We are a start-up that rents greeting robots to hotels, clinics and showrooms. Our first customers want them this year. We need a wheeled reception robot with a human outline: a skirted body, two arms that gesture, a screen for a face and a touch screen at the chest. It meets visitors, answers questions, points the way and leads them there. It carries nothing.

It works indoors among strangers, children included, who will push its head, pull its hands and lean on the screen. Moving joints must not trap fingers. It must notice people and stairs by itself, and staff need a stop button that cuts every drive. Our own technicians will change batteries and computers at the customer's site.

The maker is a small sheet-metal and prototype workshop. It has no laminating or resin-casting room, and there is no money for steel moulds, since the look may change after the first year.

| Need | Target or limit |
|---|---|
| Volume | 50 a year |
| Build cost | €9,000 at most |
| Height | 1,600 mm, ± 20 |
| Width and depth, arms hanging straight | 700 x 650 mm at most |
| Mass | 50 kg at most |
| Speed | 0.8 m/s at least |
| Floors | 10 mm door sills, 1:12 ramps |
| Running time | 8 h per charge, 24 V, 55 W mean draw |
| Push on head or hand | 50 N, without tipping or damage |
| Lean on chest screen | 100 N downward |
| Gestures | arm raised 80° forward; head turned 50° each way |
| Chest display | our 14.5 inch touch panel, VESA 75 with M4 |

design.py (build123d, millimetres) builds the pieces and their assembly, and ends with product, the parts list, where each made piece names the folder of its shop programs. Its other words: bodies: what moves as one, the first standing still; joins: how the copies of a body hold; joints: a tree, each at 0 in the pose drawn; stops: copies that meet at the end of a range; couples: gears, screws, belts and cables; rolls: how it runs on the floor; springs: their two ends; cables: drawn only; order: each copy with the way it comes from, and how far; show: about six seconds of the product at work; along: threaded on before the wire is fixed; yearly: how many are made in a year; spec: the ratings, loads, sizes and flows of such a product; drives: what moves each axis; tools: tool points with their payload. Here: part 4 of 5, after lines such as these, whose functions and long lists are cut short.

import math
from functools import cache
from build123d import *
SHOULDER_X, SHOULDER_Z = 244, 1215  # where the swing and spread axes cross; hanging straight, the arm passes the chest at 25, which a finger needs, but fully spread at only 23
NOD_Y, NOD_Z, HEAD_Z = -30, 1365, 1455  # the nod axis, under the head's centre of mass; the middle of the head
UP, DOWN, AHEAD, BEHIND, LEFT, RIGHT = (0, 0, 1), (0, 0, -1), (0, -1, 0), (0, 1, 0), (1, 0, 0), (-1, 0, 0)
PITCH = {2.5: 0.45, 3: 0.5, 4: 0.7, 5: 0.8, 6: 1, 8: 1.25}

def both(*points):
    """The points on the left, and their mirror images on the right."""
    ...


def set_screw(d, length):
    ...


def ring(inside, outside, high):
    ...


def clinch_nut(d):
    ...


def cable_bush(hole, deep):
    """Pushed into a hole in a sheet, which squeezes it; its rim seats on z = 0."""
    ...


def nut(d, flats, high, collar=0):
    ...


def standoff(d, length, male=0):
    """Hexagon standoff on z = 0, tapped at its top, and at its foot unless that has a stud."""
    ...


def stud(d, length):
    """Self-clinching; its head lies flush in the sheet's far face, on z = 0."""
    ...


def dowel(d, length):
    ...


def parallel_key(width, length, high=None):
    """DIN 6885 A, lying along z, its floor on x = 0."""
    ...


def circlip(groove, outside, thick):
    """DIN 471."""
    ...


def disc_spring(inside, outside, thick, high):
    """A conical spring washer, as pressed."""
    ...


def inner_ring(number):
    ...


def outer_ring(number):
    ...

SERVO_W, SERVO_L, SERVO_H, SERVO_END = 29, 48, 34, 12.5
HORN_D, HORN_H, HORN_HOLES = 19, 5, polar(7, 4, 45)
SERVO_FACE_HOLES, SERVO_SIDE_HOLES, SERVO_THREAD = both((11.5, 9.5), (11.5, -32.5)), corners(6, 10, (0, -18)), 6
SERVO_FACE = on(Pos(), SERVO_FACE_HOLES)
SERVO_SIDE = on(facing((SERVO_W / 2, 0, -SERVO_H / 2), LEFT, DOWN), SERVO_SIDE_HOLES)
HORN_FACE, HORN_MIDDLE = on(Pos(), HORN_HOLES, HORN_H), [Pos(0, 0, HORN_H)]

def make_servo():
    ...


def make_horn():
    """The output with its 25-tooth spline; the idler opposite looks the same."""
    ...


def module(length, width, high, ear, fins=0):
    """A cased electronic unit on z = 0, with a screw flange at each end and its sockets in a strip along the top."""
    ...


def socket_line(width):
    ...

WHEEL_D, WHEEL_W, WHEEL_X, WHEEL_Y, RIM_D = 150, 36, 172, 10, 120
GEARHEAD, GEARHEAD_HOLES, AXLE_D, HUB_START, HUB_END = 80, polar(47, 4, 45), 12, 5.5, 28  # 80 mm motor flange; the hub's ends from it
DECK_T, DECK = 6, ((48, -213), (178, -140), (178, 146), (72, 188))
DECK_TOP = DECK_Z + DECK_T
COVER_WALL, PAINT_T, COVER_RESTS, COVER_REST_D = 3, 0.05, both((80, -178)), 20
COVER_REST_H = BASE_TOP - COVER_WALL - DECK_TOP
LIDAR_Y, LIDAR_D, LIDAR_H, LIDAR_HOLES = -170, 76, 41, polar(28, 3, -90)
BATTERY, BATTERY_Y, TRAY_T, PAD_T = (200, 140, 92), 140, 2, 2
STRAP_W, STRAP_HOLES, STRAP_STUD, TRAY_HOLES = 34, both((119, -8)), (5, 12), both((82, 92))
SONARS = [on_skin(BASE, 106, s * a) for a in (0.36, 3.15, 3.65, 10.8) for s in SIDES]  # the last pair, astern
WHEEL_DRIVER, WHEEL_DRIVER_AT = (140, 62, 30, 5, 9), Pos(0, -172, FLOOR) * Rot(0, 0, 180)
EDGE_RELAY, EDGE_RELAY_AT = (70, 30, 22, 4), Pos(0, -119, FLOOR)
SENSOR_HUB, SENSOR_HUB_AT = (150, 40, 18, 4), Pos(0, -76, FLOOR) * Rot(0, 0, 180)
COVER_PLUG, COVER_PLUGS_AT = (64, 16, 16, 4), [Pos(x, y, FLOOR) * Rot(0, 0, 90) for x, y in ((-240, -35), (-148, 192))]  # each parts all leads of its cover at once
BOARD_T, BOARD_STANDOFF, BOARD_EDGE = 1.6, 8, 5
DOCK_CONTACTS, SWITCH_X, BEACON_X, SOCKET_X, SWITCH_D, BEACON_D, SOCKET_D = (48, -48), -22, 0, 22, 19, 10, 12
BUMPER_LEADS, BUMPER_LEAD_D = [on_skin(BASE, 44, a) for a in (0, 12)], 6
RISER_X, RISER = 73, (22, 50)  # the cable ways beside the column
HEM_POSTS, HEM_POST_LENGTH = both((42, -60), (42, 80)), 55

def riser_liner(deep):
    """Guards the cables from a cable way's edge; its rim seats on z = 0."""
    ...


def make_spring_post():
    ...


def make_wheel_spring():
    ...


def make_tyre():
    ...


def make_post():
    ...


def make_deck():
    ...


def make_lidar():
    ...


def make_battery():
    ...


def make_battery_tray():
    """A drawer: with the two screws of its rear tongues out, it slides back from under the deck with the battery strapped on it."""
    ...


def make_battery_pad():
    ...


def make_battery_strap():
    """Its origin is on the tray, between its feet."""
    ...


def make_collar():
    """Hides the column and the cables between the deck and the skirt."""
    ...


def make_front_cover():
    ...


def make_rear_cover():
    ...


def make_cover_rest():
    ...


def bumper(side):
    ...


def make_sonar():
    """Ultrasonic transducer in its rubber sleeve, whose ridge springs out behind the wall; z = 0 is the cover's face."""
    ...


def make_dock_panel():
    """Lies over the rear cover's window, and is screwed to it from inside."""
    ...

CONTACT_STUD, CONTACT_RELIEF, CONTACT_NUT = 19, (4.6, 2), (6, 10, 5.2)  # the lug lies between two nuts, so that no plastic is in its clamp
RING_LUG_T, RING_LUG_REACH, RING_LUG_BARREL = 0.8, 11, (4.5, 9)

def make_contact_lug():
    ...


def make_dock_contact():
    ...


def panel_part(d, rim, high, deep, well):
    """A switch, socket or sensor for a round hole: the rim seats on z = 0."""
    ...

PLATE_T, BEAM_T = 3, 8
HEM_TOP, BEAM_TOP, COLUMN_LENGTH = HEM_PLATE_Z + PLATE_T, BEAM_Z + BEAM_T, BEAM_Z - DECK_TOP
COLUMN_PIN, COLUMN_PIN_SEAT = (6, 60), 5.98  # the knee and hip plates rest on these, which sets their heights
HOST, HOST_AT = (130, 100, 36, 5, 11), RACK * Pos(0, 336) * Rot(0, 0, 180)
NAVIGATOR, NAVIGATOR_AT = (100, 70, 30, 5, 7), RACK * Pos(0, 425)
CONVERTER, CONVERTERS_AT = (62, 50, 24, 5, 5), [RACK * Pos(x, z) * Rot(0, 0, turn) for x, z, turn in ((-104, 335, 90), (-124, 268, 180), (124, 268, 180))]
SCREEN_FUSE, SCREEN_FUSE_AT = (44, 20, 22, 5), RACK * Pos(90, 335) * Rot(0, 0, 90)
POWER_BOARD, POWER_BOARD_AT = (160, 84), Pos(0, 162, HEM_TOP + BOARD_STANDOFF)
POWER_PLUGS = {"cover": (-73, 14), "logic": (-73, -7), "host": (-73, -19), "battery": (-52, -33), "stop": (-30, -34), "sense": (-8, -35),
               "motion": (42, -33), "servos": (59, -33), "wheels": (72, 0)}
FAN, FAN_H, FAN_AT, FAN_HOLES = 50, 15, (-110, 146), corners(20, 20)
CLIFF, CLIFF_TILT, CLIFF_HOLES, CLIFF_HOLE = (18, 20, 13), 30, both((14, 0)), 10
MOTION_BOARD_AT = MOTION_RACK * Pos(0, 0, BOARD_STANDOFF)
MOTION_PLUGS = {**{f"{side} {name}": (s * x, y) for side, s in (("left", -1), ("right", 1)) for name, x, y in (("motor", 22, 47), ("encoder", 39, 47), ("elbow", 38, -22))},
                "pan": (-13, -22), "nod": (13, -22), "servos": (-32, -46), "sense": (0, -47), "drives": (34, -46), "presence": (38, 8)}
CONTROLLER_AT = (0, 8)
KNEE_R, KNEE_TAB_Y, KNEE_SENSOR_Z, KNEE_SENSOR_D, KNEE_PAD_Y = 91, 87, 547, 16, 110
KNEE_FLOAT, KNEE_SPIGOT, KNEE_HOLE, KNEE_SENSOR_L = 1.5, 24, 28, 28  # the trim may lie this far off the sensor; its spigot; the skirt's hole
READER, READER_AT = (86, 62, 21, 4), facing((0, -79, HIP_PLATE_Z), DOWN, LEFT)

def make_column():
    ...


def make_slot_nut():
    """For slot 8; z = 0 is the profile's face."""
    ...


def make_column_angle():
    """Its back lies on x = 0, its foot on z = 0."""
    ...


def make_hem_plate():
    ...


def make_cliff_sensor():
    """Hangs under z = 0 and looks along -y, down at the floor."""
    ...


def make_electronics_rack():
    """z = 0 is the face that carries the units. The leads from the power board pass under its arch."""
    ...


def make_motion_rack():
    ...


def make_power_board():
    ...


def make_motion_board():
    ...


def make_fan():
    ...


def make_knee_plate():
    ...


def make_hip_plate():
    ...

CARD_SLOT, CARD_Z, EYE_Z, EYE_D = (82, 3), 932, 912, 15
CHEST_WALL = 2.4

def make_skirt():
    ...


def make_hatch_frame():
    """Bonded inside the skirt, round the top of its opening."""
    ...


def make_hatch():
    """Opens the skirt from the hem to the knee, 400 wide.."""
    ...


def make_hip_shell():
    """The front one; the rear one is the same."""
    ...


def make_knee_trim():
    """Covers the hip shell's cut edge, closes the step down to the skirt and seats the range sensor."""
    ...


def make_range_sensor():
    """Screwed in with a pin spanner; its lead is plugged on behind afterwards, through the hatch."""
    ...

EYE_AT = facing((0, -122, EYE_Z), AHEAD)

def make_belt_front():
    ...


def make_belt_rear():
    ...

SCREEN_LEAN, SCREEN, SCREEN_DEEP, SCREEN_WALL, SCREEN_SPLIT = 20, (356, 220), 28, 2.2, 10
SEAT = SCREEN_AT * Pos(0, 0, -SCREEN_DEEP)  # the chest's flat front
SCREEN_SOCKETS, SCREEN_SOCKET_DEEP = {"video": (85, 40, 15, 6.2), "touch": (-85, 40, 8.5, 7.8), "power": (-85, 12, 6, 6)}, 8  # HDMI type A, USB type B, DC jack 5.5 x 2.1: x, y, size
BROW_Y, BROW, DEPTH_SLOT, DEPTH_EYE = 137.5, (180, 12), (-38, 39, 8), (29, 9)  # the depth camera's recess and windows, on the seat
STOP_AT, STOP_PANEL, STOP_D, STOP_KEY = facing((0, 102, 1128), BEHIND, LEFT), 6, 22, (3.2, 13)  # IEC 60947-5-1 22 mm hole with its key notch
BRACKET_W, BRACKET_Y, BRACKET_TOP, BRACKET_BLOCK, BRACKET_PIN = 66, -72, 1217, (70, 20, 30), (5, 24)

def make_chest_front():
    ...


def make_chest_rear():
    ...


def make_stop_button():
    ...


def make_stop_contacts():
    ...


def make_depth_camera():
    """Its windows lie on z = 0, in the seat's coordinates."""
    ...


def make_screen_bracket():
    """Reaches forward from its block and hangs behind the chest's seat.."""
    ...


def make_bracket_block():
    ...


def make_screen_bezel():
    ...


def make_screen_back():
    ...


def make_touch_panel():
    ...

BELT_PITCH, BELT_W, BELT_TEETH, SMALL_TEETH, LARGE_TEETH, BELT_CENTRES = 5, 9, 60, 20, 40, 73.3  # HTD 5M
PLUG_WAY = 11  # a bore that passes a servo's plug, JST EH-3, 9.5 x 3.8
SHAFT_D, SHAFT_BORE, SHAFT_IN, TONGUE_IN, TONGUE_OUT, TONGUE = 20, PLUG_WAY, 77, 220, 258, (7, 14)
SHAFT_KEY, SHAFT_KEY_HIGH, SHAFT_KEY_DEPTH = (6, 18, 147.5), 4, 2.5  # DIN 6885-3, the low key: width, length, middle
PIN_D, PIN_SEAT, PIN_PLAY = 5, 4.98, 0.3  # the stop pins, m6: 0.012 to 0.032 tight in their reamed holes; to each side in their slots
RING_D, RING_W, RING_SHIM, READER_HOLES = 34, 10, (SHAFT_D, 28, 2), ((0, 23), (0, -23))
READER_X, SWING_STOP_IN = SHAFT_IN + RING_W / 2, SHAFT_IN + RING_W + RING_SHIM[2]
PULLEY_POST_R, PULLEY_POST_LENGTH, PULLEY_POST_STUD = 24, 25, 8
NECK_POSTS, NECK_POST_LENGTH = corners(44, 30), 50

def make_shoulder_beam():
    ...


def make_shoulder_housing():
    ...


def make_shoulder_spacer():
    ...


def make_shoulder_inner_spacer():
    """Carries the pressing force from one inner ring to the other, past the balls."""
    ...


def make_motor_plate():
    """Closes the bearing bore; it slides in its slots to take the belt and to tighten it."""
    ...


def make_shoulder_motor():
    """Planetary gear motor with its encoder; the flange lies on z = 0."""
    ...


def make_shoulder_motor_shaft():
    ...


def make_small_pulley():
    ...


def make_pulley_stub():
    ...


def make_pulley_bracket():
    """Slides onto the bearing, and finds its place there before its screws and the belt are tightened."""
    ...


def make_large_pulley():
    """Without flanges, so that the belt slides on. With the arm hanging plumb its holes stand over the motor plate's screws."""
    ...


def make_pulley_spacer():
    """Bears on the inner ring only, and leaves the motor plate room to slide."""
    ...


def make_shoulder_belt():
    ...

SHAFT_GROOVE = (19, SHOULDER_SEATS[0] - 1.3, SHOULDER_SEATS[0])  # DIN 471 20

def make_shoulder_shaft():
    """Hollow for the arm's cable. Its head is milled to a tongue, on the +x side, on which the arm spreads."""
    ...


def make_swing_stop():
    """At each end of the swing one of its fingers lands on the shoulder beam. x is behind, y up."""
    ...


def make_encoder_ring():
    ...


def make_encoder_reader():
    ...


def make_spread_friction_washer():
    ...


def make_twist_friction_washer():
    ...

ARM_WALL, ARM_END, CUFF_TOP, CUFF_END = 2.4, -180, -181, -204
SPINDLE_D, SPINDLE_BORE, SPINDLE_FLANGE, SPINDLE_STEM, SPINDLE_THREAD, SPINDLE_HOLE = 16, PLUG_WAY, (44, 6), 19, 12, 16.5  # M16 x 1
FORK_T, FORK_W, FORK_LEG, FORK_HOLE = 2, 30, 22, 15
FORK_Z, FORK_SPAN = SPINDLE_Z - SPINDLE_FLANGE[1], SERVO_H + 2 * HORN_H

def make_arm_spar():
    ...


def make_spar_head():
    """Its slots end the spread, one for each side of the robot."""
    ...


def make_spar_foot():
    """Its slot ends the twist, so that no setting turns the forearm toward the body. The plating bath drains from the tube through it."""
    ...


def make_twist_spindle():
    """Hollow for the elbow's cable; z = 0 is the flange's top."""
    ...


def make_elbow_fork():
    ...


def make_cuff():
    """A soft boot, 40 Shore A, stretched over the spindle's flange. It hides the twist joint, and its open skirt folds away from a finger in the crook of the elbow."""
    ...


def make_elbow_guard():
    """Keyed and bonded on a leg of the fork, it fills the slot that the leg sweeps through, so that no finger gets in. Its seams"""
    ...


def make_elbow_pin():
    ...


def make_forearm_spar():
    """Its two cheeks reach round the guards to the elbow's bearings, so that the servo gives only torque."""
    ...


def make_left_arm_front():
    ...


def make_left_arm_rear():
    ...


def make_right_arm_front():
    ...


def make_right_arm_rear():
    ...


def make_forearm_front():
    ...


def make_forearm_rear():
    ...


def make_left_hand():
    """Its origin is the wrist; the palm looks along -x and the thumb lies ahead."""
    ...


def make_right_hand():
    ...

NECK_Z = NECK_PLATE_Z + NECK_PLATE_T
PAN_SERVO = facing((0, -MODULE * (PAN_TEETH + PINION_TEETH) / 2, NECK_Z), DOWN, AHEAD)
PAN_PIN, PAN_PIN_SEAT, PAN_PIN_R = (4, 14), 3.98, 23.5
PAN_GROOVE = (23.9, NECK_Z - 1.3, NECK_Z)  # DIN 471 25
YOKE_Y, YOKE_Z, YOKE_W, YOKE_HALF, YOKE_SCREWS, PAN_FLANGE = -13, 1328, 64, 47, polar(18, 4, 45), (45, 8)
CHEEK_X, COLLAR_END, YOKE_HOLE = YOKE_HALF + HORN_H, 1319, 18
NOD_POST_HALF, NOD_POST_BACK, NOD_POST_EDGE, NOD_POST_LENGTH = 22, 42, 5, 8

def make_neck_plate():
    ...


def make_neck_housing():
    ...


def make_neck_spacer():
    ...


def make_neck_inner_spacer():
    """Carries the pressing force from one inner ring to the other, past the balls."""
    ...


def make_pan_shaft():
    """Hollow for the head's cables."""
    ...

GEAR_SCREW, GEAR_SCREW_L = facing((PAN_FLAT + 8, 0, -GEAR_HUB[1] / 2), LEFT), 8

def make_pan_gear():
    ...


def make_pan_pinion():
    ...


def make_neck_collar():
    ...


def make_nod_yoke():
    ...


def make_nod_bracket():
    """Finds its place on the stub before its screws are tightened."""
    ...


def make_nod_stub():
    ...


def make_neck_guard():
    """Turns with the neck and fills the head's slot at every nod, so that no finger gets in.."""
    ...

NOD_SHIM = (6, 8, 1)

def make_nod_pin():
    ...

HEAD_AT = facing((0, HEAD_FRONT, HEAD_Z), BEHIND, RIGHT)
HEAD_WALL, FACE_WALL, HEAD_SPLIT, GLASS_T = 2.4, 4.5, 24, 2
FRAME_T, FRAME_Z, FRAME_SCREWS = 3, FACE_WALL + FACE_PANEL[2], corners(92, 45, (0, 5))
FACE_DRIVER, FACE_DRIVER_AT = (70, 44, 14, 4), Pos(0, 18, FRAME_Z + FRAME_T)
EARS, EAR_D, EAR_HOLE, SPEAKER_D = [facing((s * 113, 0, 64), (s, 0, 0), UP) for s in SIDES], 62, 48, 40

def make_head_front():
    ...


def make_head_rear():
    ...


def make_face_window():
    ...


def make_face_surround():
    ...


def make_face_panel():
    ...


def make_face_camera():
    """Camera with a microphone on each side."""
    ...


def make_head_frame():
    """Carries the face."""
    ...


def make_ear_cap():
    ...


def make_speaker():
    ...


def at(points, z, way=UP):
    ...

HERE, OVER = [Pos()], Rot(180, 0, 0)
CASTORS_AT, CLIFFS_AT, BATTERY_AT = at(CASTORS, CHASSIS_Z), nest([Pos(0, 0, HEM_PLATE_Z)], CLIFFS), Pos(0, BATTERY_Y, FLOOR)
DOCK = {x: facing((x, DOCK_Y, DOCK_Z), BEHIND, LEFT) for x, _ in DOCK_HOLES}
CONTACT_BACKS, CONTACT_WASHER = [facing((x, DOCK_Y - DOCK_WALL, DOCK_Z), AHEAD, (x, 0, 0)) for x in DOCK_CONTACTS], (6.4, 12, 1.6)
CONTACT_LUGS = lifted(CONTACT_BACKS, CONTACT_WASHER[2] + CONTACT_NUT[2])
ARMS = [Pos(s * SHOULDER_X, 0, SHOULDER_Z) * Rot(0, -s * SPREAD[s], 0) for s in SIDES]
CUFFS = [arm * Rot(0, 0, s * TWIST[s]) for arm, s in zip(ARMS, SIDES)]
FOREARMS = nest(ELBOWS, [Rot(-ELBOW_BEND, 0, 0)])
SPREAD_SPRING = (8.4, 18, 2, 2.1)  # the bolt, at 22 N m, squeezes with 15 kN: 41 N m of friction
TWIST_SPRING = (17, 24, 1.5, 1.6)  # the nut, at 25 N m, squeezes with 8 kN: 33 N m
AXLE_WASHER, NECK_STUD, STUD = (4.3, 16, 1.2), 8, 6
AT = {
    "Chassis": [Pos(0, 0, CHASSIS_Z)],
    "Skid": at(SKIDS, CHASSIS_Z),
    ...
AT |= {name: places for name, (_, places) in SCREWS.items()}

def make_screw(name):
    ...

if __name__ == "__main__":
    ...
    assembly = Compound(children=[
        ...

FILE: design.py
        *[p * make_tyre() for p in AT["Tyre"]],  # Tyre
        *[p * ring(*AXLE_WASHER) for p in AT["Axle washer"]],  # Axle washer
        *[p * make_spring_post() for p in AT["Spring post"]],  # Spring post
        *[p * make_wheel_spring() for p in AT["Wheel spring"]],  # Wheel spring
        *[p * make_battery_tray() for p in AT["Battery tray"]],  # Battery tray
        *[p * make_battery_pad() for p in AT["Battery pad"]],  # Battery pad
        *[p * make_battery() for p in AT["Battery"]],  # Battery
        *[p * make_battery_strap() for p in AT["Battery strap"]],  # Battery strap
        *[p * stud(*STRAP_STUD) for p in AT["Strap stud"]],  # Strap stud
        *[p * nut(5, 8, 4.7) for p in AT["Strap nut"]],  # Strap nut
        *[p * module(*WHEEL_DRIVER) for p in AT["Wheel driver"]],  # Wheel driver
        *[p * module(*SENSOR_HUB) for p in AT["Sensor hub"]],  # Sensor hub
        *[p * module(*EDGE_RELAY) for p in AT["Edge relay"]],  # Edge relay
        *[p * module(*COVER_PLUG) for p in AT["Cover plug"]],  # Cover plug
        *[p * make_cliff_sensor() for p in AT["Cliff sensor"]],  # Cliff sensor
        *[p * cable_bush(CLIFF_HOLE, PLATE_T) for p in AT["Cliff bush"]],  # Cliff bush
        *[p * standoff(3, BOARD_STANDOFF, STUD) for p in AT["Board standoff"]],  # Board standoff
        *[p * make_power_board() for p in AT["Power board"]],  # Power board
        *[p * make_post() for p in AT["Post"]],  # Post
        *[p * make_deck() for p in AT["Deck"]],  # Deck
        *[p * make_lidar() for p in AT["Lidar"]],  # Lidar
        *[p * make_cover_rest() for p in AT["Cover rest"]],  # Cover rest
        *[p * riser_liner(DECK_T) for p in AT["Deck liner"]],  # Deck liner
        *[p * make_collar() for p in AT["Collar"]],  # Collar
        *[p * make_front_cover() for p in AT["Front cover"]],  # Front cover
        *[p * make_rear_cover() for p in AT["Rear cover"]],  # Rear cover
        *[p * bumper(-1) for p in AT["Front bumper"]],  # Front bumper
        *[p * bumper(1) for p in AT["Rear bumper"]],  # Rear bumper
        *[p * make_sonar() for p in AT["Sonar"]],  # Sonar
        *[p * make_dock_panel() for p in AT["Dock panel"]],  # Dock panel
        *[p * panel_part(SWITCH_D, 22, 2, 32, 15) for p in AT["Main switch"]],  # Main switch
        *[p * nut(SWITCH_D, 22, 3) for p in AT["Switch nut"]],  # Switch nut
        *[p * panel_part(SOCKET_D, 15, 2.5, 18, 6) for p in AT["Charging socket"]],  # Charging socket
        *[p * nut(SOCKET_D, 14, 2) for p in AT["Socket nut"]],  # Socket nut
        *[p * panel_part(BEACON_D, 13, 2, 16, 7) for p in AT["Dock receiver"]],  # Dock receiver
        *[p * make_dock_contact() for p in AT["Dock contact"]],  # Dock contact
        *[p * ring(*CONTACT_WASHER) for p in AT["Contact washer"]],  # Contact washer
        *[p * nut(*CONTACT_NUT) for p in AT["Contact nut"]],  # Contact nut
        *[p * make_contact_lug() for p in AT["Contact lug"]],  # Contact lug
        *[p * make_column() for p in AT["Column"]],  # Column
        *[p * make_column_angle() for p in AT["Column angle"]],  # Column angle
        *[p * make_slot_nut() for p in AT["Slot nut"]],  # Slot nut
        *[p * dowel(*COLUMN_PIN) for p in AT["Column pin"]],  # Column pin
        *[p * make_slot_nut() for p in AT["Rack slot nut"]],  # Rack slot nut
        *[p * make_electronics_rack() for p in AT["Electronics rack"]],  # Electronics rack
        *[p * make_motion_rack() for p in AT["Motion rack"]],  # Motion rack
        *[p * standoff(5, HEM_POST_LENGTH) for p in AT["Hem standoff"]],  # Hem standoff
        *[p * make_hem_plate() for p in AT["Hem plate"]],  # Hem plate
        *[p * riser_liner(PLATE_T) for p in AT["Plate liner"]],  # Plate liner
        *[p * clinch_nut(4) for p in AT["Unit nut"]],  # Unit nut
        *[p * clinch_nut(4) for p in AT["Fan nut"]],  # Fan nut
        *[p * clinch_nut(3) for p in AT["Skirt nut"]],  # Skirt nut
        *[p * clinch_nut(5) for p in AT["Angle nut"]],  # Angle nut
        *[p * clinch_nut(4) for p in AT["Belt nut"]],  # Belt nut
        *[p * module(*HOST) for p in AT["Host computer"]],  # Host computer
        *[p * module(*NAVIGATOR) for p in AT["Navigation computer"]],  # Navigation computer
        *[p * module(*CONVERTER) for p in AT["Host converter"]],  # Host converter
        *[p * module(*CONVERTER) for p in AT["Servo converter"]],  # Servo converter
        *[p * module(*CONVERTER) for p in AT["Logic converter"]],  # Logic converter
        *[p * module(*SCREEN_FUSE) for p in AT["Screen fuse"]],  # Screen fuse
        *[p * make_motion_board() for p in AT["Motion board"]],  # Motion board
        *[p * make_fan() for p in AT["Fan"]],  # Fan
        *[p * make_knee_plate() for p in AT["Knee plate"]],  # Knee plate
        *[p * make_skirt() for p in AT["Skirt"]],  # Skirt
        *[p * make_hatch_frame() for p in AT["Hatch frame"]],  # Hatch frame
        *[p * make_hatch() for p in AT["Hatch"]],  # Hatch
        *[p * make_hip_plate() for p in AT["Hip plate"]],  # Hip plate
        *[p * module(*READER) for p in AT["Card reader"]],  # Card reader
        *[p * make_hip_shell() for p in AT["Hip shell"]],  # Hip shell
        *[p * make_knee_trim() for p in AT["Knee trim"]],  # Knee trim
        *[p * make_range_sensor() for p in AT["Range sensor"]],  # Range sensor
        *[p * make_belt_front() for p in AT["Belt front"]],  # Belt front
        *[p * make_belt_rear() for p in AT["Belt rear"]],  # Belt rear
        *[p * panel_part(EYE_D, 18, 2, 14, 9) for p in AT["Presence sensor"]],  # Presence sensor
        *[p * make_shoulder_beam() for p in AT["Shoulder beam"]],  # Shoulder beam
        *[p * make_shoulder_housing() for p in AT["Shoulder housing"]],  # Shoulder housing
        *[p * outer_ring(6804) for p in AT["Shoulder bearing outer"]],  # Shoulder bearing outer
        *[p * inner_ring(6804) for p in AT["Shoulder bearing inner"]],  # Shoulder bearing inner
        *[p * make_shoulder_spacer() for p in AT["Shoulder spacer"]],  # Shoulder spacer
        *[p * make_shoulder_inner_spacer() for p in AT["Shoulder inner spacer"]],  # Shoulder inner spacer
        *[p * make_motor_plate() for p in AT["Motor plate"]],  # Motor plate
        *[p * make_shoulder_motor() for p in AT["Shoulder motor"]],  # Shoulder motor
        *[p * make_shoulder_motor_shaft() for p in AT["Shoulder motor shaft"]],  # Shoulder motor shaft
        *[p * make_small_pulley() for p in AT["Small pulley"]],  # Small pulley
        *[p * set_screw(4, 6) for p in AT["Pulley set screw"]],  # Pulley set screw
        *[p * make_pulley_stub() for p in AT["Pulley stub"]],  # Pulley stub
        *[p * outer_ring(686) for p in AT["Pulley bearing outer"]],  # Pulley bearing outer
        *[p * inner_ring(686) for p in AT["Pulley bearing inner"]],  # Pulley bearing inner
        *[p * standoff(4, PULLEY_POST_LENGTH, PULLEY_POST_STUD) for p in AT["Pulley standoff"]],  # Pulley standoff
        *[p * make_pulley_bracket() for p in AT["Pulley bracket"]],  # Pulley bracket
        *[p * make_shoulder_belt() for p in AT["Shoulder belt"]],  # Shoulder belt
        *[p * make_large_pulley() for p in AT["Large pulley"]],  # Large pulley
        *[p * make_pulley_spacer() for p in AT["Pulley spacer"]],  # Pulley spacer
        *[p * parallel_key(*SHAFT_KEY[:2], SHAFT_KEY_HIGH) for p in AT["Shoulder key"]],  # Shoulder key
        *[p * make_shoulder_shaft() for p in AT["Shoulder shaft"]],  # Shoulder shaft
        *[p * cable_bush(PLUG_WAY, 4) for p in AT["Shaft bush"]],  # Shaft bush
        *[p * circlip(SHAFT_GROOVE[0], 23.6, 1.2) for p in AT["Shoulder circlip"]],  # Shoulder circlip
        *[p * make_swing_stop() for p in AT["Swing stop"]],  # Swing stop
        *[p * ring(*RING_SHIM) for p in AT["Encoder shim"]],  # Encoder shim
        *[p * make_encoder_ring() for p in AT["Encoder ring"]],  # Encoder ring
        *[p * set_screw(4, 6) for p in AT["Ring set screw"]],  # Ring set screw
        *[p * make_encoder_reader() for p in AT["Encoder reader"]],  # Encoder reader
        *[p * dowel(PIN_D, 14) for p in AT["Spread pin"]],  # Spread pin
        *[p * make_spread_friction_washer() for p in AT["Spread friction washer"]],  # Spread friction washer
        *[p * disc_spring(*SPREAD_SPRING) for p in AT["Spread spring"]],  # Spread spring
        *[p * nut(8, 13, 6.8) for p in AT["Spread nut"]],  # Spread nut
        *[p * make_arm_spar() for p in AT["Arm spar"]],  # Arm spar
        *[p * make_spar_head() for p in AT["Spar head"]],  # Spar head
        *[p * make_spar_foot() for p in AT["Spar foot"]],  # Spar foot
        *[p * make_left_arm_front() for p in AT["Left arm front"]],  # Left arm front
        *[p * make_left_arm_rear() for p in AT["Left arm rear"]],  # Left arm rear
        *[p * make_right_arm_front() for p in AT["Right arm front"]],  # Right arm front
        *[p * make_right_arm_rear() for p in AT["Right arm rear"]],  # Right arm rear
        *[p * make_twist_spindle() for p in AT["Twist spindle"]],  # Twist spindle
        *[p * cable_bush(PLUG_WAY, 4) for p in AT["Spindle bush"]],  # Spindle bush
        *[p * dowel(PIN_D, 12) for p in AT["Twist pin"]],  # Twist pin
        *[p * make_twist_friction_washer() for p in AT["Twist friction washer"]],  # Twist friction washer
        *[p * disc_spring(*TWIST_SPRING) for p in AT["Twist spring"]],  # Twist spring
        *[p * nut(SPINDLE_D, 24, 8) for p in AT["Twist nut"]],  # Twist nut
        *[p * make_elbow_fork() for p in AT["Elbow fork"]],  # Elbow fork
        *[p * cable_bush(FORK_HOLE, FORK_T) for p in AT["Fork bush"]],  # Fork bush
        *[p * make_cuff() for p in AT["Cuff"]],  # Cuff
        *[p * make_servo() for p in AT["Elbow servo"]],  # Elbow servo
        *[p * make_horn() for p in AT["Elbow horn"]],  # Elbow horn
        *[p * make_horn() for p in AT["Elbow idler"]],  # Elbow idler
        *[p * make_elbow_guard() for p in AT["Elbow guard"]],  # Elbow guard
        *[p * make_elbow_pin() for p in AT["Elbow pin"]],  # Elbow pin
        *[p * outer_ring(686) for p in AT["Elbow bearing outer"]],  # Elbow bearing outer
        *[p * inner_ring(686) for p in AT["Elbow bearing inner"]],  # Elbow bearing inner
        *[p * make_forearm_spar() for p in AT["Forearm spar"]],  # Forearm spar
        *[p * make_forearm_front() for p in AT["Forearm front"]],  # Forearm front
        *[p * make_forearm_rear() for p in AT["Forearm rear"]],  # Forearm rear
        *[p * make_left_hand() for p in AT["Left hand"]],  # Left hand
        *[p * make_right_hand() for p in AT["Right hand"]],  # Right hand
        *[p * make_screen_bracket() for p in AT["Screen bracket"]],  # Screen bracket
        *[p * clinch_nut(5) for p in AT["Bracket nut"]],  # Bracket nut
        *[p * make_bracket_block() for p in AT["Bracket block"]],  # Bracket block
        *[p * dowel(*BRACKET_PIN) for p in AT["Bracket pin"]],  # Bracket pin

        *[p * make_chest_front() for p in AT["Chest front"]],  # Chest front
        *[p * make_depth_camera() for p in AT["Depth camera"]],  # Depth camera
        *[p * make_screen_bezel() for p in AT["Screen bezel"]],  # Screen bezel
        *[p * make_touch_panel() for p in AT["Touch panel"]],  # Touch panel
        *[p * make_screen_back() for p in AT["Screen back"]],  # Screen back
        *[p * make_chest_rear() for p in AT["Chest rear"]],  # Chest rear
        *[p * make_stop_button() for p in AT["Stop button"]],  # Stop button
        *[p * nut(STOP_D, 27, 3) for p in AT["Stop nut"]],  # Stop nut
        *[p * make_stop_contacts() for p in AT["Stop contacts"]],  # Stop contacts
        *[p * standoff(4, NECK_POST_LENGTH, NECK_STUD) for p in AT["Neck standoff"]],  # Neck standoff
        *[p * make_neck_plate() for p in AT["Neck plate"]],  # Neck plate
        *[p * make_neck_housing() for p in AT["Neck housing"]],  # Neck housing
        *[p * outer_ring(6805) for p in AT["Neck bearing outer"]],  # Neck bearing outer
        *[p * inner_ring(6805) for p in AT["Neck bearing inner"]],  # Neck bearing inner
        *[p * make_neck_spacer() for p in AT["Neck spacer"]],  # Neck spacer
        *[p * make_neck_inner_spacer() for p in AT["Neck inner spacer"]],  # Neck inner spacer
        *[p * make_neck_collar() for p in AT["Neck collar"]],  # Neck collar
        *[p * make_pan_shaft() for p in AT["Pan shaft"]],  # Pan shaft
        *[p * circlip(PAN_GROOVE[0], 28.6, 1.2) for p in AT["Pan circlip"]],  # Pan circlip
        *[p * make_pan_gear() for p in AT["Pan gear"]],  # Pan gear
        *[p * set_screw(4, GEAR_SCREW_L) for p in AT["Gear set screw"]],  # Gear set screw
        *[p * dowel(*PAN_PIN) for p in AT["Pan pin"]],  # Pan pin
        *[p * make_servo() for p in AT["Pan servo"]],  # Pan servo
        *[p * make_horn() for p in AT["Pan horn"]],  # Pan horn
        *[p * make_pan_pinion() for p in AT["Pan pinion"]],  # Pan pinion
        *[p * make_nod_yoke() for p in AT["Nod yoke"]],  # Nod yoke
        *[p * make_neck_guard() for p in AT["Neck guard"]],  # Neck guard
        *[p * cable_bush(YOKE_HOLE, PLATE_T) for p in AT["Yoke bush"]],  # Yoke bush
        *[p * make_servo() for p in AT["Nod servo"]],  # Nod servo
        *[p * make_horn() for p in AT["Nod horn"]],  # Nod horn
        *[p * outer_ring(686) for p in AT["Nod bearing outer"]],  # Nod bearing outer
        *[p * inner_ring(686) for p in AT["Nod bearing inner"]],  # Nod bearing inner
        *[p * make_nod_pin() for p in AT["Nod pin"]],  # Nod pin
        *[p * ring(*NOD_SHIM) for p in AT["Nod shim"]],  # Nod shim
        *[p * make_nod_stub() for p in AT["Nod stub"]],  # Nod stub
        *[p * standoff(3, NOD_POST_LENGTH, STUD) for p in AT["Nod standoff"]],  # Nod standoff
        *[p * make_nod_bracket() for p in AT["Nod bracket"]],  # Nod bracket
        *[p * make_head_frame() for p in AT["Head frame"]],  # Head frame
        *[p * make_face_panel() for p in AT["Face panel"]],  # Face panel
        *[p * module(*FACE_DRIVER) for p in AT["Face driver"]],  # Face driver
        *[p * make_face_camera() for p in AT["Face camera"]],  # Face camera
        *[p * make_head_front() for p in AT["Head front"]],  # Head front
        *[p * make_face_window() for p in AT["Face window"]],  # Face window
        *[p * make_face_surround() for p in AT["Face surround"]],  # Face surround
        *[p * make_head_rear() for p in AT["Head rear"]],  # Head rear
        *[p * make_ear_cap() for p in AT["Ear cap"]],  # Ear cap
        *[p * make_speaker() for p in AT["Speaker"]],  # Speaker
        *[p * make_screw("Castor screw") for p in AT["Castor screw"]],  # Castor screw
        *[p * make_screw("Skid screw") for p in AT["Skid screw"]],  # Skid screw
        *[p * make_screw("Block screw") for p in AT["Block screw"]],  # Block screw
        *[p * make_screw("Pivot bolt") for p in AT["Pivot bolt"]],  # Pivot bolt
        *[p * make_screw("Wheel motor screw") for p in AT["Wheel motor screw"]],  # Wheel motor screw
        *[p * make_screw("Axle screw") for p in AT["Axle screw"]],  # Axle screw
        *[p * make_screw("Spring post screw") for p in AT["Spring post screw"]],  # Spring post screw
        *[p * make_screw("Tray screw") for p in AT["Tray screw"]],  # Tray screw
        *[p * make_screw("Driver screw") for p in AT["Driver screw"]],  # Driver screw
        *[p * make_screw("Sensor screw") for p in AT["Sensor screw"]],  # Sensor screw
        *[p * make_screw("Cliff screw") for p in AT["Cliff screw"]],  # Cliff screw
        *[p * make_screw("Board screw") for p in AT["Board screw"]],  # Board screw
        *[p * make_screw("Post screw") for p in AT["Post screw"]],  # Post screw
        *[p * make_screw("Lidar screw") for p in AT["Lidar screw"]],  # Lidar screw
        *[p * make_screw("Cover screw") for p in AT["Cover screw"]],  # Cover screw
        *[p * make_screw("Dock screw") for p in AT["Dock screw"]],  # Dock screw
        *[p * make_screw("Column screw") for p in AT["Column screw"]],  # Column screw
        *[p * make_screw("Angle screw") for p in AT["Angle screw"]],  # Angle screw
        *[p * make_screw("Slot screw") for p in AT["Slot screw"]],  # Slot screw
        *[p * make_screw("Hem screw") for p in AT["Hem screw"]],  # Hem screw
        *[p * make_screw("Rack screw") for p in AT["Rack screw"]],  # Rack screw
        *[p * make_screw("Unit screw") for p in AT["Unit screw"]],  # Unit screw
        *[p * make_screw("Fan screw") for p in AT["Fan screw"]],  # Fan screw
        *[p * make_screw("Skirt screw") for p in AT["Skirt screw"]],  # Skirt screw
        *[p * make_screw("Hatch hem screw") for p in AT["Hatch hem screw"]],  # Hatch hem screw
        *[p * make_screw("Hatch screw") for p in AT["Hatch screw"]],  # Hatch screw
        *[p * make_screw("Card reader screw") for p in AT["Card reader screw"]],  # Card reader screw
        *[p * make_screw("Belt screw") for p in AT["Belt screw"]],  # Belt screw
        *[p * make_screw("Housing screw") for p in AT["Housing screw"]],  # Housing screw
        *[p * make_screw("Motor plate screw") for p in AT["Motor plate screw"]],  # Motor plate screw
        *[p * make_screw("Shoulder motor screw") for p in AT["Shoulder motor screw"]],  # Shoulder motor screw
        *[p * make_screw("Pulley bracket screw") for p in AT["Pulley bracket screw"]],  # Pulley bracket screw
        *[p * make_screw("Encoder screw") for p in AT["Encoder screw"]],  # Encoder screw
        *[p * make_screw("Spread bolt") for p in AT["Spread bolt"]],  # Spread bolt
        *[p * make_screw("Arm screw") for p in AT["Arm screw"]],  # Arm screw
        *[p * make_screw("Fork screw") for p in AT["Fork screw"]],  # Fork screw
        *[p * make_screw("Elbow screw") for p in AT["Elbow screw"]],  # Elbow screw
        *[p * make_screw("Elbow pin screw") for p in AT["Elbow pin screw"]],  # Elbow pin screw
        *[p * make_screw("Spar screw") for p in AT["Spar screw"]],  # Spar screw
        *[p * make_screw("Forearm screw") for p in AT["Forearm screw"]],  # Forearm screw
        *[p * make_screw("Wrist screw") for p in AT["Wrist screw"]],  # Wrist screw
        *[p * make_screw("Bracket block screw") for p in AT["Bracket block screw"]],  # Bracket block screw
        *[p * make_screw("Bracket screw") for p in AT["Bracket screw"]],  # Bracket screw
        *[p * make_screw("Depth camera screw") for p in AT["Depth camera screw"]],  # Depth camera screw
        *[p * make_screw("Bezel screw") for p in AT["Bezel screw"]],  # Bezel screw
        *[p * make_screw("VESA screw") for p in AT["VESA screw"]],  # VESA screw
        *[p * make_screw("Chest screw") for p in AT["Chest screw"]],  # Chest screw
        *[p * make_screw("Neck plate screw") for p in AT["Neck plate screw"]],  # Neck plate screw
        *[p * make_screw("Neck screw") for p in AT["Neck screw"]],  # Neck screw
        *[p * make_screw("Collar screw") for p in AT["Collar screw"]],  # Collar screw
        *[p * make_screw("Servo screw") for p in AT["Servo screw"]],  # Servo screw
        *[p * make_screw("Pinion screw") for p in AT["Pinion screw"]],  # Pinion screw
        *[p * make_screw("Yoke screw") for p in AT["Yoke screw"]],  # Yoke screw
        *[p * make_screw("Neck guard screw") for p in AT["Neck guard screw"]],  # Neck guard screw
        *[p * make_screw("Nod screw") for p in AT["Nod screw"]],  # Nod screw
        *[p * make_screw("Nod pin screw") for p in AT["Nod pin screw"]],  # Nod pin screw
        *[p * make_screw("Nod stub screw") for p in AT["Nod stub screw"]],  # Nod stub screw
        *[p * make_screw("Nod bracket screw") for p in AT["Nod bracket screw"]],  # Nod bracket screw
        *[p * make_screw("Face panel screw") for p in AT["Face panel screw"]],  # Face panel screw
        *[p * make_screw("Face driver screw") for p in AT["Face driver screw"]],  # Face driver screw
        *[p * make_screw("Face camera screw") for p in AT["Face camera screw"]],  # Face camera screw
        *[p * make_screw("Frame screw") for p in AT["Frame screw"]],  # Frame screw
        *[p * make_screw("Head screw") for p in AT["Head screw"]],  # Head screw
    ])


# ---------------------------------------------------------------- cables
HANDS = (("left", 0, 1), ("right", 1, -1))


def point(frame, local=(0, 0, 0)):
    return [round(c, 3) for c in (frame * Pos(*local)).position]


def cable(d, *way, colour="black"):
    """A lead in straight runs from point to point, its corners bent at over three diameters. A body's name stands before the points that it carries."""
    body, stops = "frame", []
    for item in way:
        if isinstance(item, str):
            body = item
        else:
            stops.append((body, Vector(*item)))
    runs = [(b - a).normalized() for (_, a), (_, b) in zip(stops, stops[1:])]
    marks = [(*stops[0], runs[0])]
    for (body, corner), before, after in zip(stops[1:], runs, runs[1:]):
        reach = 3.2 * d * math.tan(math.radians(before.get_angle(after)) / 2)
        marks += [(body, corner - before * reach, before), (body, corner + after * reach, after)] if reach > 0.3 else [(body, corner, after)]
    marks.append((*stops[-1], runs[-1]))
    return {"d": d, "finish": f"{colour} rubber", "through": [[body, [round(c, 2) for c in p], [round(c, 4) for c in t]] for body, p, t in marks]}


def socket(frame, unit, along, rise):
    """The way out of a cased unit's socket."""
    return [point(frame, (along, socket_line(unit[1]), unit[2] - 2 + z)) for z in (0, rise)]


def power(name, rise, beside=0):
    return [point(POWER_BOARD_AT * Pos(*POWER_PLUGS[name]), (beside, 0, BOARD_T + z)) for z in (0, rise)]


def motion(name, rise, beside=0):
    return [point(MOTION_BOARD_AT * Pos(*MOTION_PLUGS[name]), (beside, 0, BOARD_T + z)) for z in (0, rise)]


def lane(s, column, row, *heights):
    """One of the ten lanes of a cable way beside the column."""
    return [(s * (RISER_X + 4.5 * column), 8 * row, z) for z in heights]


def into(way):
    return way[::-1]


def host(along, rise):
    return socket(HOST_AT, HOST, along, rise)


def navigator(along, rise):
    return socket(NAVIGATOR_AT, NAVIGATOR, -along, rise)


def converter(k, along, rise):
    return socket(CONVERTERS_AT[k], CONVERTER, along, rise)


def hub(along, rise):
    return socket(SENSOR_HUB_AT, SENSOR_HUB, -along, rise)


def edge_relay(along, rise):
    return socket(EDGE_RELAY_AT, EDGE_RELAY, along, rise)


def front_plug(along, rise):
    return socket(COVER_PLUGS_AT[0], COVER_PLUG, along, rise)


def rear_plug(along, rise):
    return socket(COVER_PLUGS_AT[1], COVER_PLUG, along, rise)


def screen_fuse(along, rise):
    return socket(SCREEN_FUSE_AT, SCREEN_FUSE, along, rise)


def touch_panel(name, rise):
    return [point(SEAT, (*SCREEN_SOCKETS[name][:2], SCREEN_WALL + SCREEN_SOCKET_DEEP - z)) for z in (0, rise)]


def wheel_driver(along, rise):
    return socket(WHEEL_DRIVER_AT, WHEEL_DRIVER, -along, rise)


def face_driver(along, rise):
    return socket(HEAD_AT * FACE_DRIVER_AT, FACE_DRIVER, along, rise)


def battery_lead(d, k, way, colour="black"):
    """From the plug on the battery's back, round its right side and up a cable way."""
    x, z, plug, back = -108 - 6 * k, 169, 154, BATTERY_Y + BATTERY[1] / 2
    return cable(d, (-80 + 7 * k, back, plug), (-80 + 7 * k, back + 16 + 5 * k, plug), (x, back + 16 + 5 * k, plug), (x, 180, z), (x, 74, z), *way, colour=colour)


def rear_lead(d, k, *way, colour="black"):
    """From a part on the rear cover to the cover's plug, with a bight that lets the cover come back far enough to reach it."""
    (x, y, _), end = way[-1], into(rear_plug(26.5 - 4.5 * k, 54 - 5 * k))
    bight = ((min(x - 25, -100), y), (-165, 228), (-245, 132), (-218, 112))
    return cable(d, *way, *[(*p, end[0][2]) for p in bight], *end, colour=colour)


def front_lead(k, *way):
    """From a part on the front cover to the cover's plug, with a bight that lets the cover come forward far enough to reach it."""
    end = into(front_plug(4.5 * k - 3, 62 - 5 * k))
    bight = [p for p in both((90, -206)) if p[0] < way[-1][0] - 30] + [(-205, -125), (-212, 70), (-255, 70)]
    return cable(2.5, *way, *[(*p, end[0][2]) for p in bight], *end)


def behind(seat, *depths):
    return [point(seat, (0, 0, -depth)) for depth in depths]


def side_cables(side, k, s):
    arm, cuff, forearm, inboard = ARMS[k], CUFFS[k], FOREARMS[k], FORK_SPAN / 2 - 2.5
    front, rear = ([point(CLIFFS_AT[n + k], (0, 0, z)) for z in (0, rise)] for n, rise in ((0, 18), (2, 27)))
    return [
        cable(6, *wheel_driver(s * 56, 44), (s * 104, -146, 148), (s * 104, WHEEL_Y, 148), f"{side} suspension", (s * 104, WHEEL_Y, WHEEL_D / 2 + 38)),
        cable(2.5, *front, *lane(s, 1, -2, 255, 130), *into(hub(s * 50, 38))),
        cable(2.5, *rear, (s * 88, 112, 263), (s * 74, 70, 249), (s * 76, 34, 249), (s * 95, 22, 252), (s * 95, -8, 256), *lane(s, 1, -1, 256, 138), *into(hub(s * 44, 46))),
        cable(3, (0, s * (KNEE_SENSOR_L - KNEE_PAD_Y), KNEE_SENSOR_Z), (0, -s * 58, KNEE_SENSOR_Z), (s * 34, -s * 56, 500), *lane(s, -1, -2, 440, 146), *into(hub(s * 36, 54))),
        cable(5, *motion(f"{side} motor", 22), (s * 34, 74, SHOULDER_Z - BELT_CENTRES), (s * 34, 16, SHOULDER_Z - BELT_CENTRES)),
        cable(3, *motion(f"{side} encoder", 13), (s * READER_X, 56, 1150), (s * READER_X, 56, 1191), (s * READER_X, 15, 1191)),
        cable(3, *motion(f"{side} elbow", 20), (s * 66, 72, 1090), (s * 62, 66, SHOULDER_Z), (s * 62, 0, SHOULDER_Z),
              f"{side} shoulder", (s * (TONGUE_IN - 10), 0, SHOULDER_Z), (s * (SHOULDER_X - 11), 0, SHOULDER_Z),
              f"{side} upper arm", point(arm, (-s * 20, -14, -65)), point(arm, (-s * 13, 0, -128)), point(arm, (0, 0, -150)),
              f"{side} cuff", point(cuff, (0, 0, FORK_Z - 9.6)), point(cuff, (inboard, 0, FORK_Z - 9.6)), point(cuff, (inboard, 0, CUFF_END - 6)),
              f"{side} forearm", *[point(forearm, p) for p in ((inboard, -18, 5), (8, -19, -10), (8, -19, -50), (-7, -5, -50), (-7, -5, SERVO_END - SERVO_L))])]


# Rails
#   Battery, 24 V (29.2 V at full charge), 30 A: through fuse F1, 25 A, on the power board. It reports its charge to the navigation computer.
#     A 3 A charger feeds it by the dock or by the socket. Each has a 5 A fuse and a diode of its own, so the dock's contacts are dead unless the dock feeds them.
#   Logic, 24 V, 3 A: through F2, 5 A, and the main switch, to the host converter (12 V, 6 A), the logic converter (5 V, 5 A), and by a 0.5 A resettable fuse to the relay coils
#     and the motion board's controller. The host converter feeds the host with all that hangs on it (3 A), and through the screen fuse, 2 A, the touch panel (0.7 A).
#   Drives, 24 V, 24 A with every drive at its peak: through relays K1 and K2, 30 A each, in series, to the wheel driver and edge relay (2 x 7 A), by F4, 5 A, to the motion board
#     (2 x 2.4 A), and by F5, 7.5 A, to the servo converter (12 V, 10 A; 5.1 A from this rail), from which each servo is fed through a 1.5 A resettable fuse.
#     K3 lies across K2 and charges the capacitors through 10 ohm; with K1 open, or K2 and K3, the rail is dead. Each coil runs through the main switch, the stop button (K1 through
#     one contact, K2 and K3 through the other) and a transistor that the controller holds on. A charger in the socket holds all three off without any program.
#     Before each start the controller finds no voltage behind K1, closes it, and finds none behind K2; else a contact has stuck, and it opens all. Then it closes K3, closes K2 and opens K3.
#   The circuit's ground is tied to the hem plate by one screw of the power board.
# Drivers and inputs
#   Wheel motors and their Hall sensors: wheel driver, one 8-core each; it takes its orders from the navigation computer by USB.
#     Its forward and reverse enables are wired through the edge relay and the sensor hub's contacts: a pressed bumper, a drop in the floor or a broken lead brakes it without any computer.
#   Shoulder motors and their encoders: the motion board's two H-bridges, one 6-core each; shaft encoders, one 3-core each. The board hangs on the host computer by USB.
#   Elbow, pan and nod servos: the motion board's 12 V bus, one 3-core each; those of the elbows and the nod pass through the hollow shafts, plug first. No axis has a holding brake.
#   Presence sensor, and the voltages of battery, dock, socket and relays: motion board. Sonars, range and cliff sensors and the dock receiver: sensor hub, which with the lidar
#     hangs on the navigation computer.
#   Touch panel (HDMI, and USB for the touch), depth camera, card reader, fan and face driver: host computer; the face driver by one USB-C lead, whose plug passes the neck.
#   Face panel, camera and speakers: face driver.
#   Plugs that carry different voltages are of different kinds, so that none fits a wrong socket.
CABLES = [
    battery_lead(4, 0, [(-92, 50, 150), *lane(-1, -1, 2, 150, 274), *into(power("battery", 24.4, 3.6))], "red"),
    battery_lead(4, 1, [(-102, 46, 156), *lane(-1, 1, 2, 156, 268), *into(power("battery", 18.4, -3.6))]),
    battery_lead(3, 2, [(-112, 30, 162), *lane(-1, 1, 1, 162, 274), (-74, 90, 274), (-74, 90, 300), (-42, 90, 340), *into(navigator(-42, 20))]),
    rear_lead(4, 0, *behind(DOCK[SWITCH_X], 32, 50)),
    rear_lead(4, 1, *behind(DOCK[SOCKET_X], 18, 63)),
    rear_lead(2.5, 2, *behind(DOCK[BEACON_X], 16, 57)),
    *[rear_lead(2.5, 3 + k, *[point(lug, (RING_LUG_REACH, 0, z)) for z in (RING_LUG_BARREL[1], out)], colour=colour)
      for k, (lug, out, colour) in enumerate(zip(CONTACT_LUGS, (60, 28), ("red", "black")))],
    rear_lead(2.5, 5, *behind(SONARS[6], 18, 40)),
    rear_lead(2.5, 6, *behind(SONARS[7], 18, 30)),
    rear_lead(2.5, 7, *behind(BUMPER_LEADS[1], -0.1, 16), (0, 276, 84), (0, 220, 84)),
    cable(6, *rear_plug(-12, 78), (-128, 158, 168), (-128, 66, 168), (-120, 0, 138), *lane(-1, 1, 0, 138, 281), (-59, 100, 281), *into(power("cover", 32))),
    cable(3, *rear_plug(-20, 70), (-134, 152, 171), (-134, 60, 171), (-110, -40, 160), *into(hub(-28, 62))),
    cable(2.5, *rear_plug(-26, 66), (-138, 148, 172), (-138, 60, 172), (-110, -70, 166), *into(edge_relay(-24, 66))),
    *[front_lead(k, *behind(SONARS[n], 18, 30)) for k, n in enumerate((4, 2, 0, 1, 3, 5))],
    front_lead(6, *behind(BUMPER_LEADS[0], -0.1, 14), (0, -230, 88), (0, -212, 100)),
    cable(6, *front_plug(-14, 22), (-180, -76, 113), *into(hub(-64, 22))),
    cable(2.5, *front_plug(-24, 12), (-180, -86, 104), (-100, -96, 106), *into(edge_relay(-16, 12))),
    cable(3, *edge_relay(-8, 36), *into(hub(-8, 40))),
    cable(4, *edge_relay(24, 38), *into(wheel_driver(12, 30))),
    cable(7, *power("wheels", 26), *lane(1, -1, 2, 276, 146), (40, -60, 158), *into(wheel_driver(38, 54))),
    cable(5, *power("logic", 26), *into(converter(2, 18, 30))),
    cable(5, *power("host", 52), *into(converter(0, 18, 40))),
    cable(5, *power("servos", 24), *into(converter(1, -18, 30))),
    cable(4, *converter(2, -18, 24), (-88, 90, 370), *into(navigator(-34, 28))),
    cable(5, *converter(0, -18, 36), *into(host(56, 24))),
    cable(5, *navigator(-10, 46), *into(host(-35, 40))),
    *[cable(1.5, *host(-56 + x, 22), (FAN_AT[0] + x, 104, 300), (FAN_AT[0] + x, 104, HEM_TOP + 8), (FAN_AT[0] + x, FAN_AT[1] - FAN / 2, HEM_TOP + 8), colour=colour)
      for x, colour in ((-1.25, "red"), (1.25, "black"))],
    cable(4, *navigator(-26, 16), (-70, 86, 456), *lane(-1, -1, -1, 456, 162), (0, LIDAR_Y + 12, 162), (0, LIDAR_Y + 12, DECK_TOP)),
    cable(4, *navigator(-18, 22), (-76, 90, 446), *lane(-1, -1, 0, 446, 150), *into(hub(0, 58))),
    cable(3, *navigator(42, 14), (66, 82, 440), *lane(1, -1, -1, 460, 166), *into(wheel_driver(-10, 62))),
    *[lead for hand in HANDS for lead in side_cables(*hand)],
    cable(4, *power("stop", 22), (-50, 20, 272), (-50, 0, 470), *lane(-1, 1, 1, 540, 1010), (-74, 30, 1070), (-50, 80, 1116), point(STOP_AT, (-15, 0, -27))),
    cable(4, *power("sense", 16), (-40, 20, 262), (-40, 16, 470), *lane(-1, 1, 2, 540, 985), (-68, 66, 992), (-20, 82, 988), *into(motion("sense", 26))),
    cable(5, *power("motion", 20), (30, 60, 270), (36, -58, 280), (-36, -58, 400), *lane(-1, -1, 2, 530, 985), (-66, 70, 1002), *into(motion("drives", 20))),
    cable(5, *converter(1, 18, 22), (146, 86, 330), (140, 20, 350), *lane(1, -1, 2, 500, 985), (66, 70, 1002), *into(motion("servos", 20))),
    cable(3.5, *host(-8, 46), (80, 82, 440), *lane(1, 1, 2, 510, 1010), (72, 56, 1053), point(MOTION_BOARD_AT * Pos(*CONTROLLER_AT), (-24, 0, 5))),
    cable(3, *motion("presence", 12), (-66, 62, 1053), *lane(-1, -1, -2, 1010, 850), (0, -72, EYE_Z), point(EYE_AT, (0, 0, -14))),
    cable(3, *motion("pan", 28), (52, 80, 1100), (55, 54, NECK_Z + 17), (60, -48, NECK_Z + 17), point(PAN_SERVO, (0, SERVO_END - SERVO_L, -17))),
    cable(3, *motion("nod", 28), (-50, 84, 1095), (-46, 56, 1165), (-4, 58, 1192), (-4, 0, 1192),
          "neck", (-4, 0, YOKE_Z), (-4, 0, NOD_Z), (YOKE_HALF - SERVO_H, 0, NOD_Z)),
    cable(3.5, *host(4, 40), (74, 78, 436), *lane(1, -1, -2, 510, 850), *into(socket(READER_AT, READER, 28, 30))),
    cable(4, *host(16, 34), (84, 74, 430), *lane(1, 1, -1, 500, 1040), (60, -88, 1120), (60, -88, 1240), *[point(SEAT, (5, y, -CHEST_WALL - 7)) for y in (102, BROW_Y - 10.5)]),
    cable(5, *host(28, 30), (88, 74, 424), *lane(1, 1, 1, 490, 1050), (46, 30, 1100), (46, 56, 1160), (3, 64, 1191), (3, 0, 1191),
          "neck", (3, 0, YOKE_Z + 14), "head", (3, 32, 1410), *into(face_driver(-3, 64))),
    cable(6, *host(42, 28), (92, 92, 404), (90, 44, 440), *lane(1, 1, -2, 470, 1030), (85, -70, 1100), *into(touch_panel("video", 60))),
    cable(4, *host(-46, 30), (-104, 98, 404), (-100, 44, 440), *lane(-1, 1, 0, 480, 1040), (-96, -66, 1110), *into(touch_panel("touch", 60))),
    cable(4, *converter(0, -8, 46), *into(screen_fuse(12, 48))),
    cable(4, *screen_fuse(-12, 22), (-112, 80, 392), (-112, 36, 420), *lane(-1, 1, -2, 470, 1030), (-82, -76, 1100), *into(touch_panel("power", 50))),
    cable(2, "head", *face_driver(-14, 16), *[point(HEAD_AT, (-14, -28, z)) for z in (FRAME_Z + 30, FRAME_Z)]),
    cable(3, "head", *face_driver(12, 20), *[point(HEAD_AT, (12, 126, z)) for z in (FRAME_Z + 34, FACE_WALL + 4 + BOARD_T)]),
    *[cable(1.5, "head", *face_driver(s * 26 + x, 37.5), *[point(HEAD_AT * EARS[k], (0, 2 * x, z)) for z in (-30, -18)], colour=colour)
      for _, k, s in HANDS for x, colour in ((-1.25, "red"), (1.25, "black"))],
]


# ---------------------------------------------------------------- the product
def copies(*names, share=None, of=2):
    """All copies of these pieces, or one share of them: 0 is the left or first half, 1 the other."""
    return [f"{name}-{k + 1}" for name in names for k in range(len(AT[name])) if share is None or k * of // len(AT[name]) == share]


def heading(frame, way=UP):
    return [round(c, 5) + 0 for c in (frame * Pos(*way)).position - frame.position]


def put(chosen, way=UP, travel=60):
    return [{"put": chosen, "from": list(way), "travel": travel}]


def fit(name, share=None, of=2, way=UP, travel=60):
    """Brings copies in along their own axis, those of one direction in one step."""
    steps = {}
    for copy in copies(name, share=share, of=of):
        steps.setdefault(tuple(heading(AT[name][int(copy.rsplit("-", 1)[1]) - 1], way)), []).append(copy)
    return [step for d, chosen in steps.items() for step in put(chosen, d, travel)]


def laid(chosen, how):
    return [{"put": chosen, "in_place": how}]


def group(name, steps, way=UP, travel=200):
    return [{"group": name, "steps": steps}, *put(["@" + name], way, travel)]


def joined(a, b, how):
    """Joins the copies of two pieces in pairs; a smaller number of b is shared out."""
    first, second = copies(a), copies(b)
    return [[copy, second[k * len(second) // len(first)], how] for k, copy in enumerate(first)]


def threads(places, d, depth, pitch=None, male=False):
    return [{"male": male, "d": d, "pitch": pitch or PITCH[d], "from": point(p), "to": point(p, (0, 0, -depth))} for p in places]


def made(material, finish, *names, **more):
    return {name: {"folder": name.lower().replace(" ", "_"), "material": material, "finish": finish, **more} for name in names}


def bought(name, grams=None, finish=None, material=None, **more):
    return {key: value for key, value in {"bought": name, "grams": grams, "finish": finish, "material": material, **more}.items() if value}


def standoff_piece(d, length, stud=0):
    kind = f"male-female hexagon standoff M{d} x {length} + {stud}" if stud else f"hexagon standoff M{d} x {length}, female-female"
    return bought(f"{kind}, brass", finish="brass", material="brass C360",
                  threads=threads([Pos(0, 0, length)], d, length - 2 if stud else length) + (threads(HERE, d, stud, male=True) if stud else []))


def panel_nut(d, pitch, flats, high):
    return bought(f"thin panel nut M{d}x{pitch}, hexagon {flats}, {high} thick, brass", finish="nickel", material="brass C360", threads=threads([Pos(0, 0, high)], d, high, pitch))


def servo_pieces(joint, *outputs):
    name = f"{joint.lower()} bus servo 12 V, metal gears 353:1, 1.4 N m rated, 4.1 N m and 2.3 A at stall, 12 bit position sensor"
    return {f"{joint} servo": bought(name, 76, BLACK, threads=threads(SERVO_FACE + SERVO_SIDE, 2.5, SERVO_THREAD)),
            **{f"{joint} {output}": bought(name, 3, "aluminium", threads=threads(HORN_FACE + HORN_MIDDLE, 2.5, HORN_H - 0.3)) for output in outputs}}


def hinge(name, on_body, frame, way=UP, **more):
    return {"name": name, "type": "hinge", "on": on_body, "moves": more.pop("moves", name), "at": point(frame), "axis": heading(frame, way), **more}


WHITE, TEAL, BLACK, PLATE, BAR = "white paint", "#1593a5 paint", "black plastic", "aluminium 5052-H32", "aluminium 6061-T6"
CASTOR = "swivel castor 68 high, plate 60 x 60, offset 15, grey rubber wheel 50 x 20, 40 kg"
WHEEL_MOTOR = "brushless gear motor 80 mm, 24 V 100 W, 6 A, 3000 rpm, 25:1, 6.7 N m, Hall sensors"
SHOULDER_MOTOR = "planetary gear motor 36 mm with Hall encoder, 24 V 2 A, 60 rpm, 3 N m"
SWING_DOWN, SWING_UP = 5.3, 4.1  # the tab meets the chassis; the tab meets the post's step

PIECES = {
    **made("ABS", WHITE, "Front cover", "Rear cover", "Skirt", "Hatch", "Hip shell"),
    **made("PA12", WHITE, "Dock panel", "Hatch frame", "Neck guard", "Chest front", "Chest rear", "Screen bezel", "Screen back", "Neck collar", "Head front", "Head rear", "Ear cap",
           "Left arm front", "Left arm rear", "Right arm front", "Right arm rear", "Elbow guard", "Forearm front", "Forearm rear", "Left hand", "Right hand"),
    **made("PA12", TEAL, "Belt front", "Belt rear", "Knee trim"),
    **made("silicone", "#1593a5 rubber", "Cuff"),
    **made("acrylic", "clear", "Face window"),
    **made("acrylic", "#1593a5 plastic", "Face surround"),
    **made("mild steel S235", "zinc steel", "Column angle", "Battery tray", "Battery strap", "Screen bracket", "Arm spar"),
    **made("structural steel S355", "zinc steel", "Left swing arm", "Right swing arm", "Spar head", "Spar foot", "Elbow fork", "Forearm spar"),
    **made(PLATE, "aluminium", "Chassis", "Deck", "Hem plate", "Electronics rack", "Motion rack", "Knee plate", "Hip plate", "Shoulder beam", "Motor plate", "Neck plate", "Nod yoke", "Nod bracket",
           "Head frame"),
    **made(BAR, "aluminium", "Post", "Pivot block", "Wheel rim", "Shoulder housing", "Shoulder spacer", "Pulley spacer", "Neck housing", "Neck spacer", "Pan shaft", "Pan gear",
           "Shoulder inner spacer", "Neck inner spacer", "Bracket block"),
    **made("aluminium 6063-T6", "aluminium", "Column"),
    **made("aluminium 6063-T6", WHITE, "Collar"),
    **made("steel C45", "blackened steel", "Shoulder shaft"),
    **made("free-cutting steel 11SMnPb30", "blackened steel", "Pivot sleeve", "Spring post", "Twist spindle", "Elbow pin", "Nod pin", "Nod stub"),
    **made("acetal (POM)", BLACK, "Skid"),
    **made("brass C360", "nickel", "Dock contact"),
    **made("brass C360", "brass", "Pan pinion"),
    **made("phenolic laminate", "brown plastic", "Spread friction washer", "Twist friction washer"),
    **made("rubber", "black rubber", "Battery pad"),
    **made("spring steel", "zinc steel", "Wheel spring"),
    **made("FR4", "green plastic", "Power board", "Motion board"),
    **made("structural steel S355", "zinc steel", "Swing stop"),
    **made("free-cutting steel 11SMnPb30", "blackened steel", "Pulley stub"),
    **made(PLATE, "aluminium", "Pulley bracket"),
    "Castor plate": bought(CASTOR, 86, "zinc steel"),
    "Castor fork": bought(CASTOR, 93, "zinc steel"),
    "Castor wheel": bought(CASTOR, 33, "grey rubber"),
    "Pivot bush": bought("flanged plain bush 12 x 14 x 12, flange 20, plastic", 1, "grey plastic", "acetal (POM)"),
    "Wheel motor": bought(WHEEL_MOTOR, 2250, "black paint", threads=threads(at(GEARHEAD_HOLES, 0), 5, 12)),
    "Wheel shaft": bought(WHEEL_MOTOR, 32, "steel", threads=threads([Pos(0, 0, HUB_END - 0.5)], 4, 11.5)),
    "Wheel key": bought("parallel key 4 x 4 x 16, round ends", finish="steel", material="steel C45"),
    "Axle washer": bought("large or penny washer M4, 16 x 1.2, zinc steel", finish="zinc steel", material="mild steel S235"),
    "Tyre": bought("solid polyurethane tyre 150 x 36, bore 120", 260, "grey rubber", "TPU"),
    "Battery": bought("lithium iron phosphate battery 24 V 20 Ah, 30 A, with protection board, thermistor and charge gauge, power plug and USB data socket", 4900, "blue plastic"),
    "Wheel driver": bought("two-channel brushless motor driver 24 V, 2 x 10 A, USB, forward and reverse enable inputs, shorts its motors when its supply is cut", 380, "black paint"),
    "Edge relay": bought("safety edge relay 24 V, two channels, monitors 8.2 kohm edges", 90, BLACK),
    "Cover plug": bought("18-way plug and socket with screw flanges, keyed and latched, 8 A", 30, BLACK),
    "Cover rest": bought(f"self-adhesive rubber buffer {COVER_REST_D} x {COVER_REST_H}", finish="black rubber", material="rubber"),
    "Contact lug": bought("crimp ring terminal M6, angled 90 degrees, for 1.5 mm2, tinned copper", finish="nickel", material="copper"),
    "Screen fuse": bought("two-pole terminal block with blade fuse holder, 32 V, fuse 2 A", 25, BLACK),
    "Nod shim": bought("bearing shim ring {} x {} x {}, steel".format(*NOD_SHIM), finish="steel", material="steel DC01"),
    "Encoder shim": bought("shim ring {} x {} x {}, steel, DIN 988".format(*RING_SHIM), finish="steel", material="steel DC01"),
    "Dock receiver": bought("infrared docking beacon receiver 5 V, left and right channel, for a 10 mm hole", 4, BLACK),

    "Sensor hub": bought("ultrasonic, range and cliff sensor controller 5 V, 16 inputs, USB, two normally open enable contacts", 90, BLACK),
    "Cliff sensor": bought("time-of-flight cliff sensor 5 V, 1 m, in a 30 degree housing", 8, BLACK),
    "Lidar": bought("360 degree lidar 5 V, 12 m, USB", 190, BLACK, threads=threads(at(LIDAR_HOLES, 0, DOWN), 3, 6)),
    **{f"{half} bumper": bought(f"safety edge strip 27 x 4, {length} long, with 8.2 kohm end resistor, self-adhesive", grams, "#1593a5 rubber", "TPE")
       for half, length, grams in (("Front", 975, 114), ("Rear", 1030, 121))},
    **{f"{place} liner": bought(f"oval cable grommet for a {RISER[0]} x {RISER[1]} slot, {t} mm panel, rubber", finish="black rubber", material="rubber")
       for place, t in (("Deck", DECK_T), ("Plate", PLATE_T))},
    **{f"{place} pin": bought(f"hardened dowel pin {d} m6 x {length}, steel, ISO 8734", finish="steel", material="bearing steel 100Cr6")
       for place, (d, length) in (("Spread", (PIN_D, 14)), ("Twist", (PIN_D, 12)), ("Column", COLUMN_PIN), ("Bracket", BRACKET_PIN), ("Pan", PAN_PIN))},
    "Sonar": bought("ultrasonic transducer 40 kHz, in a rubber sleeve for an 18 mm hole", 8, "#d8dadc plastic", "rubber"),
    "Main switch": bought("latching push switch 19 mm, 24 V 8 A", 25, "stainless steel", threads=threads(HERE, SWITCH_D, 14, 1, True)),
    "Switch nut": panel_nut(SWITCH_D, 1, 22, 3),
    "Charging socket": bought("DC charging socket 5.5 x 2.5 with M12 x 1 bush, 30 V 5 A", 7, BLACK, threads=threads(HERE, SOCKET_D, 10, 1, True)),
    "Socket nut": panel_nut(SOCKET_D, 1, 14, 2),
    **{name: bought("T-slot nut M6 with spring ball, 20 long, for slot 8", finish="zinc steel", material="mild steel S235", threads=threads([Pos(0, 0, -0.6)], 6, 7.4))
       for name in ("Slot nut", "Rack slot nut")},
    "Board standoff": standoff_piece(3, BOARD_STANDOFF, STUD),
    "Nod standoff": standoff_piece(3, NOD_POST_LENGTH, STUD),
    "Pulley standoff": standoff_piece(4, PULLEY_POST_LENGTH, PULLEY_POST_STUD),
    "Hem standoff": standoff_piece(5, HEM_POST_LENGTH),
    "Neck standoff": standoff_piece(4, NECK_POST_LENGTH, NECK_STUD),
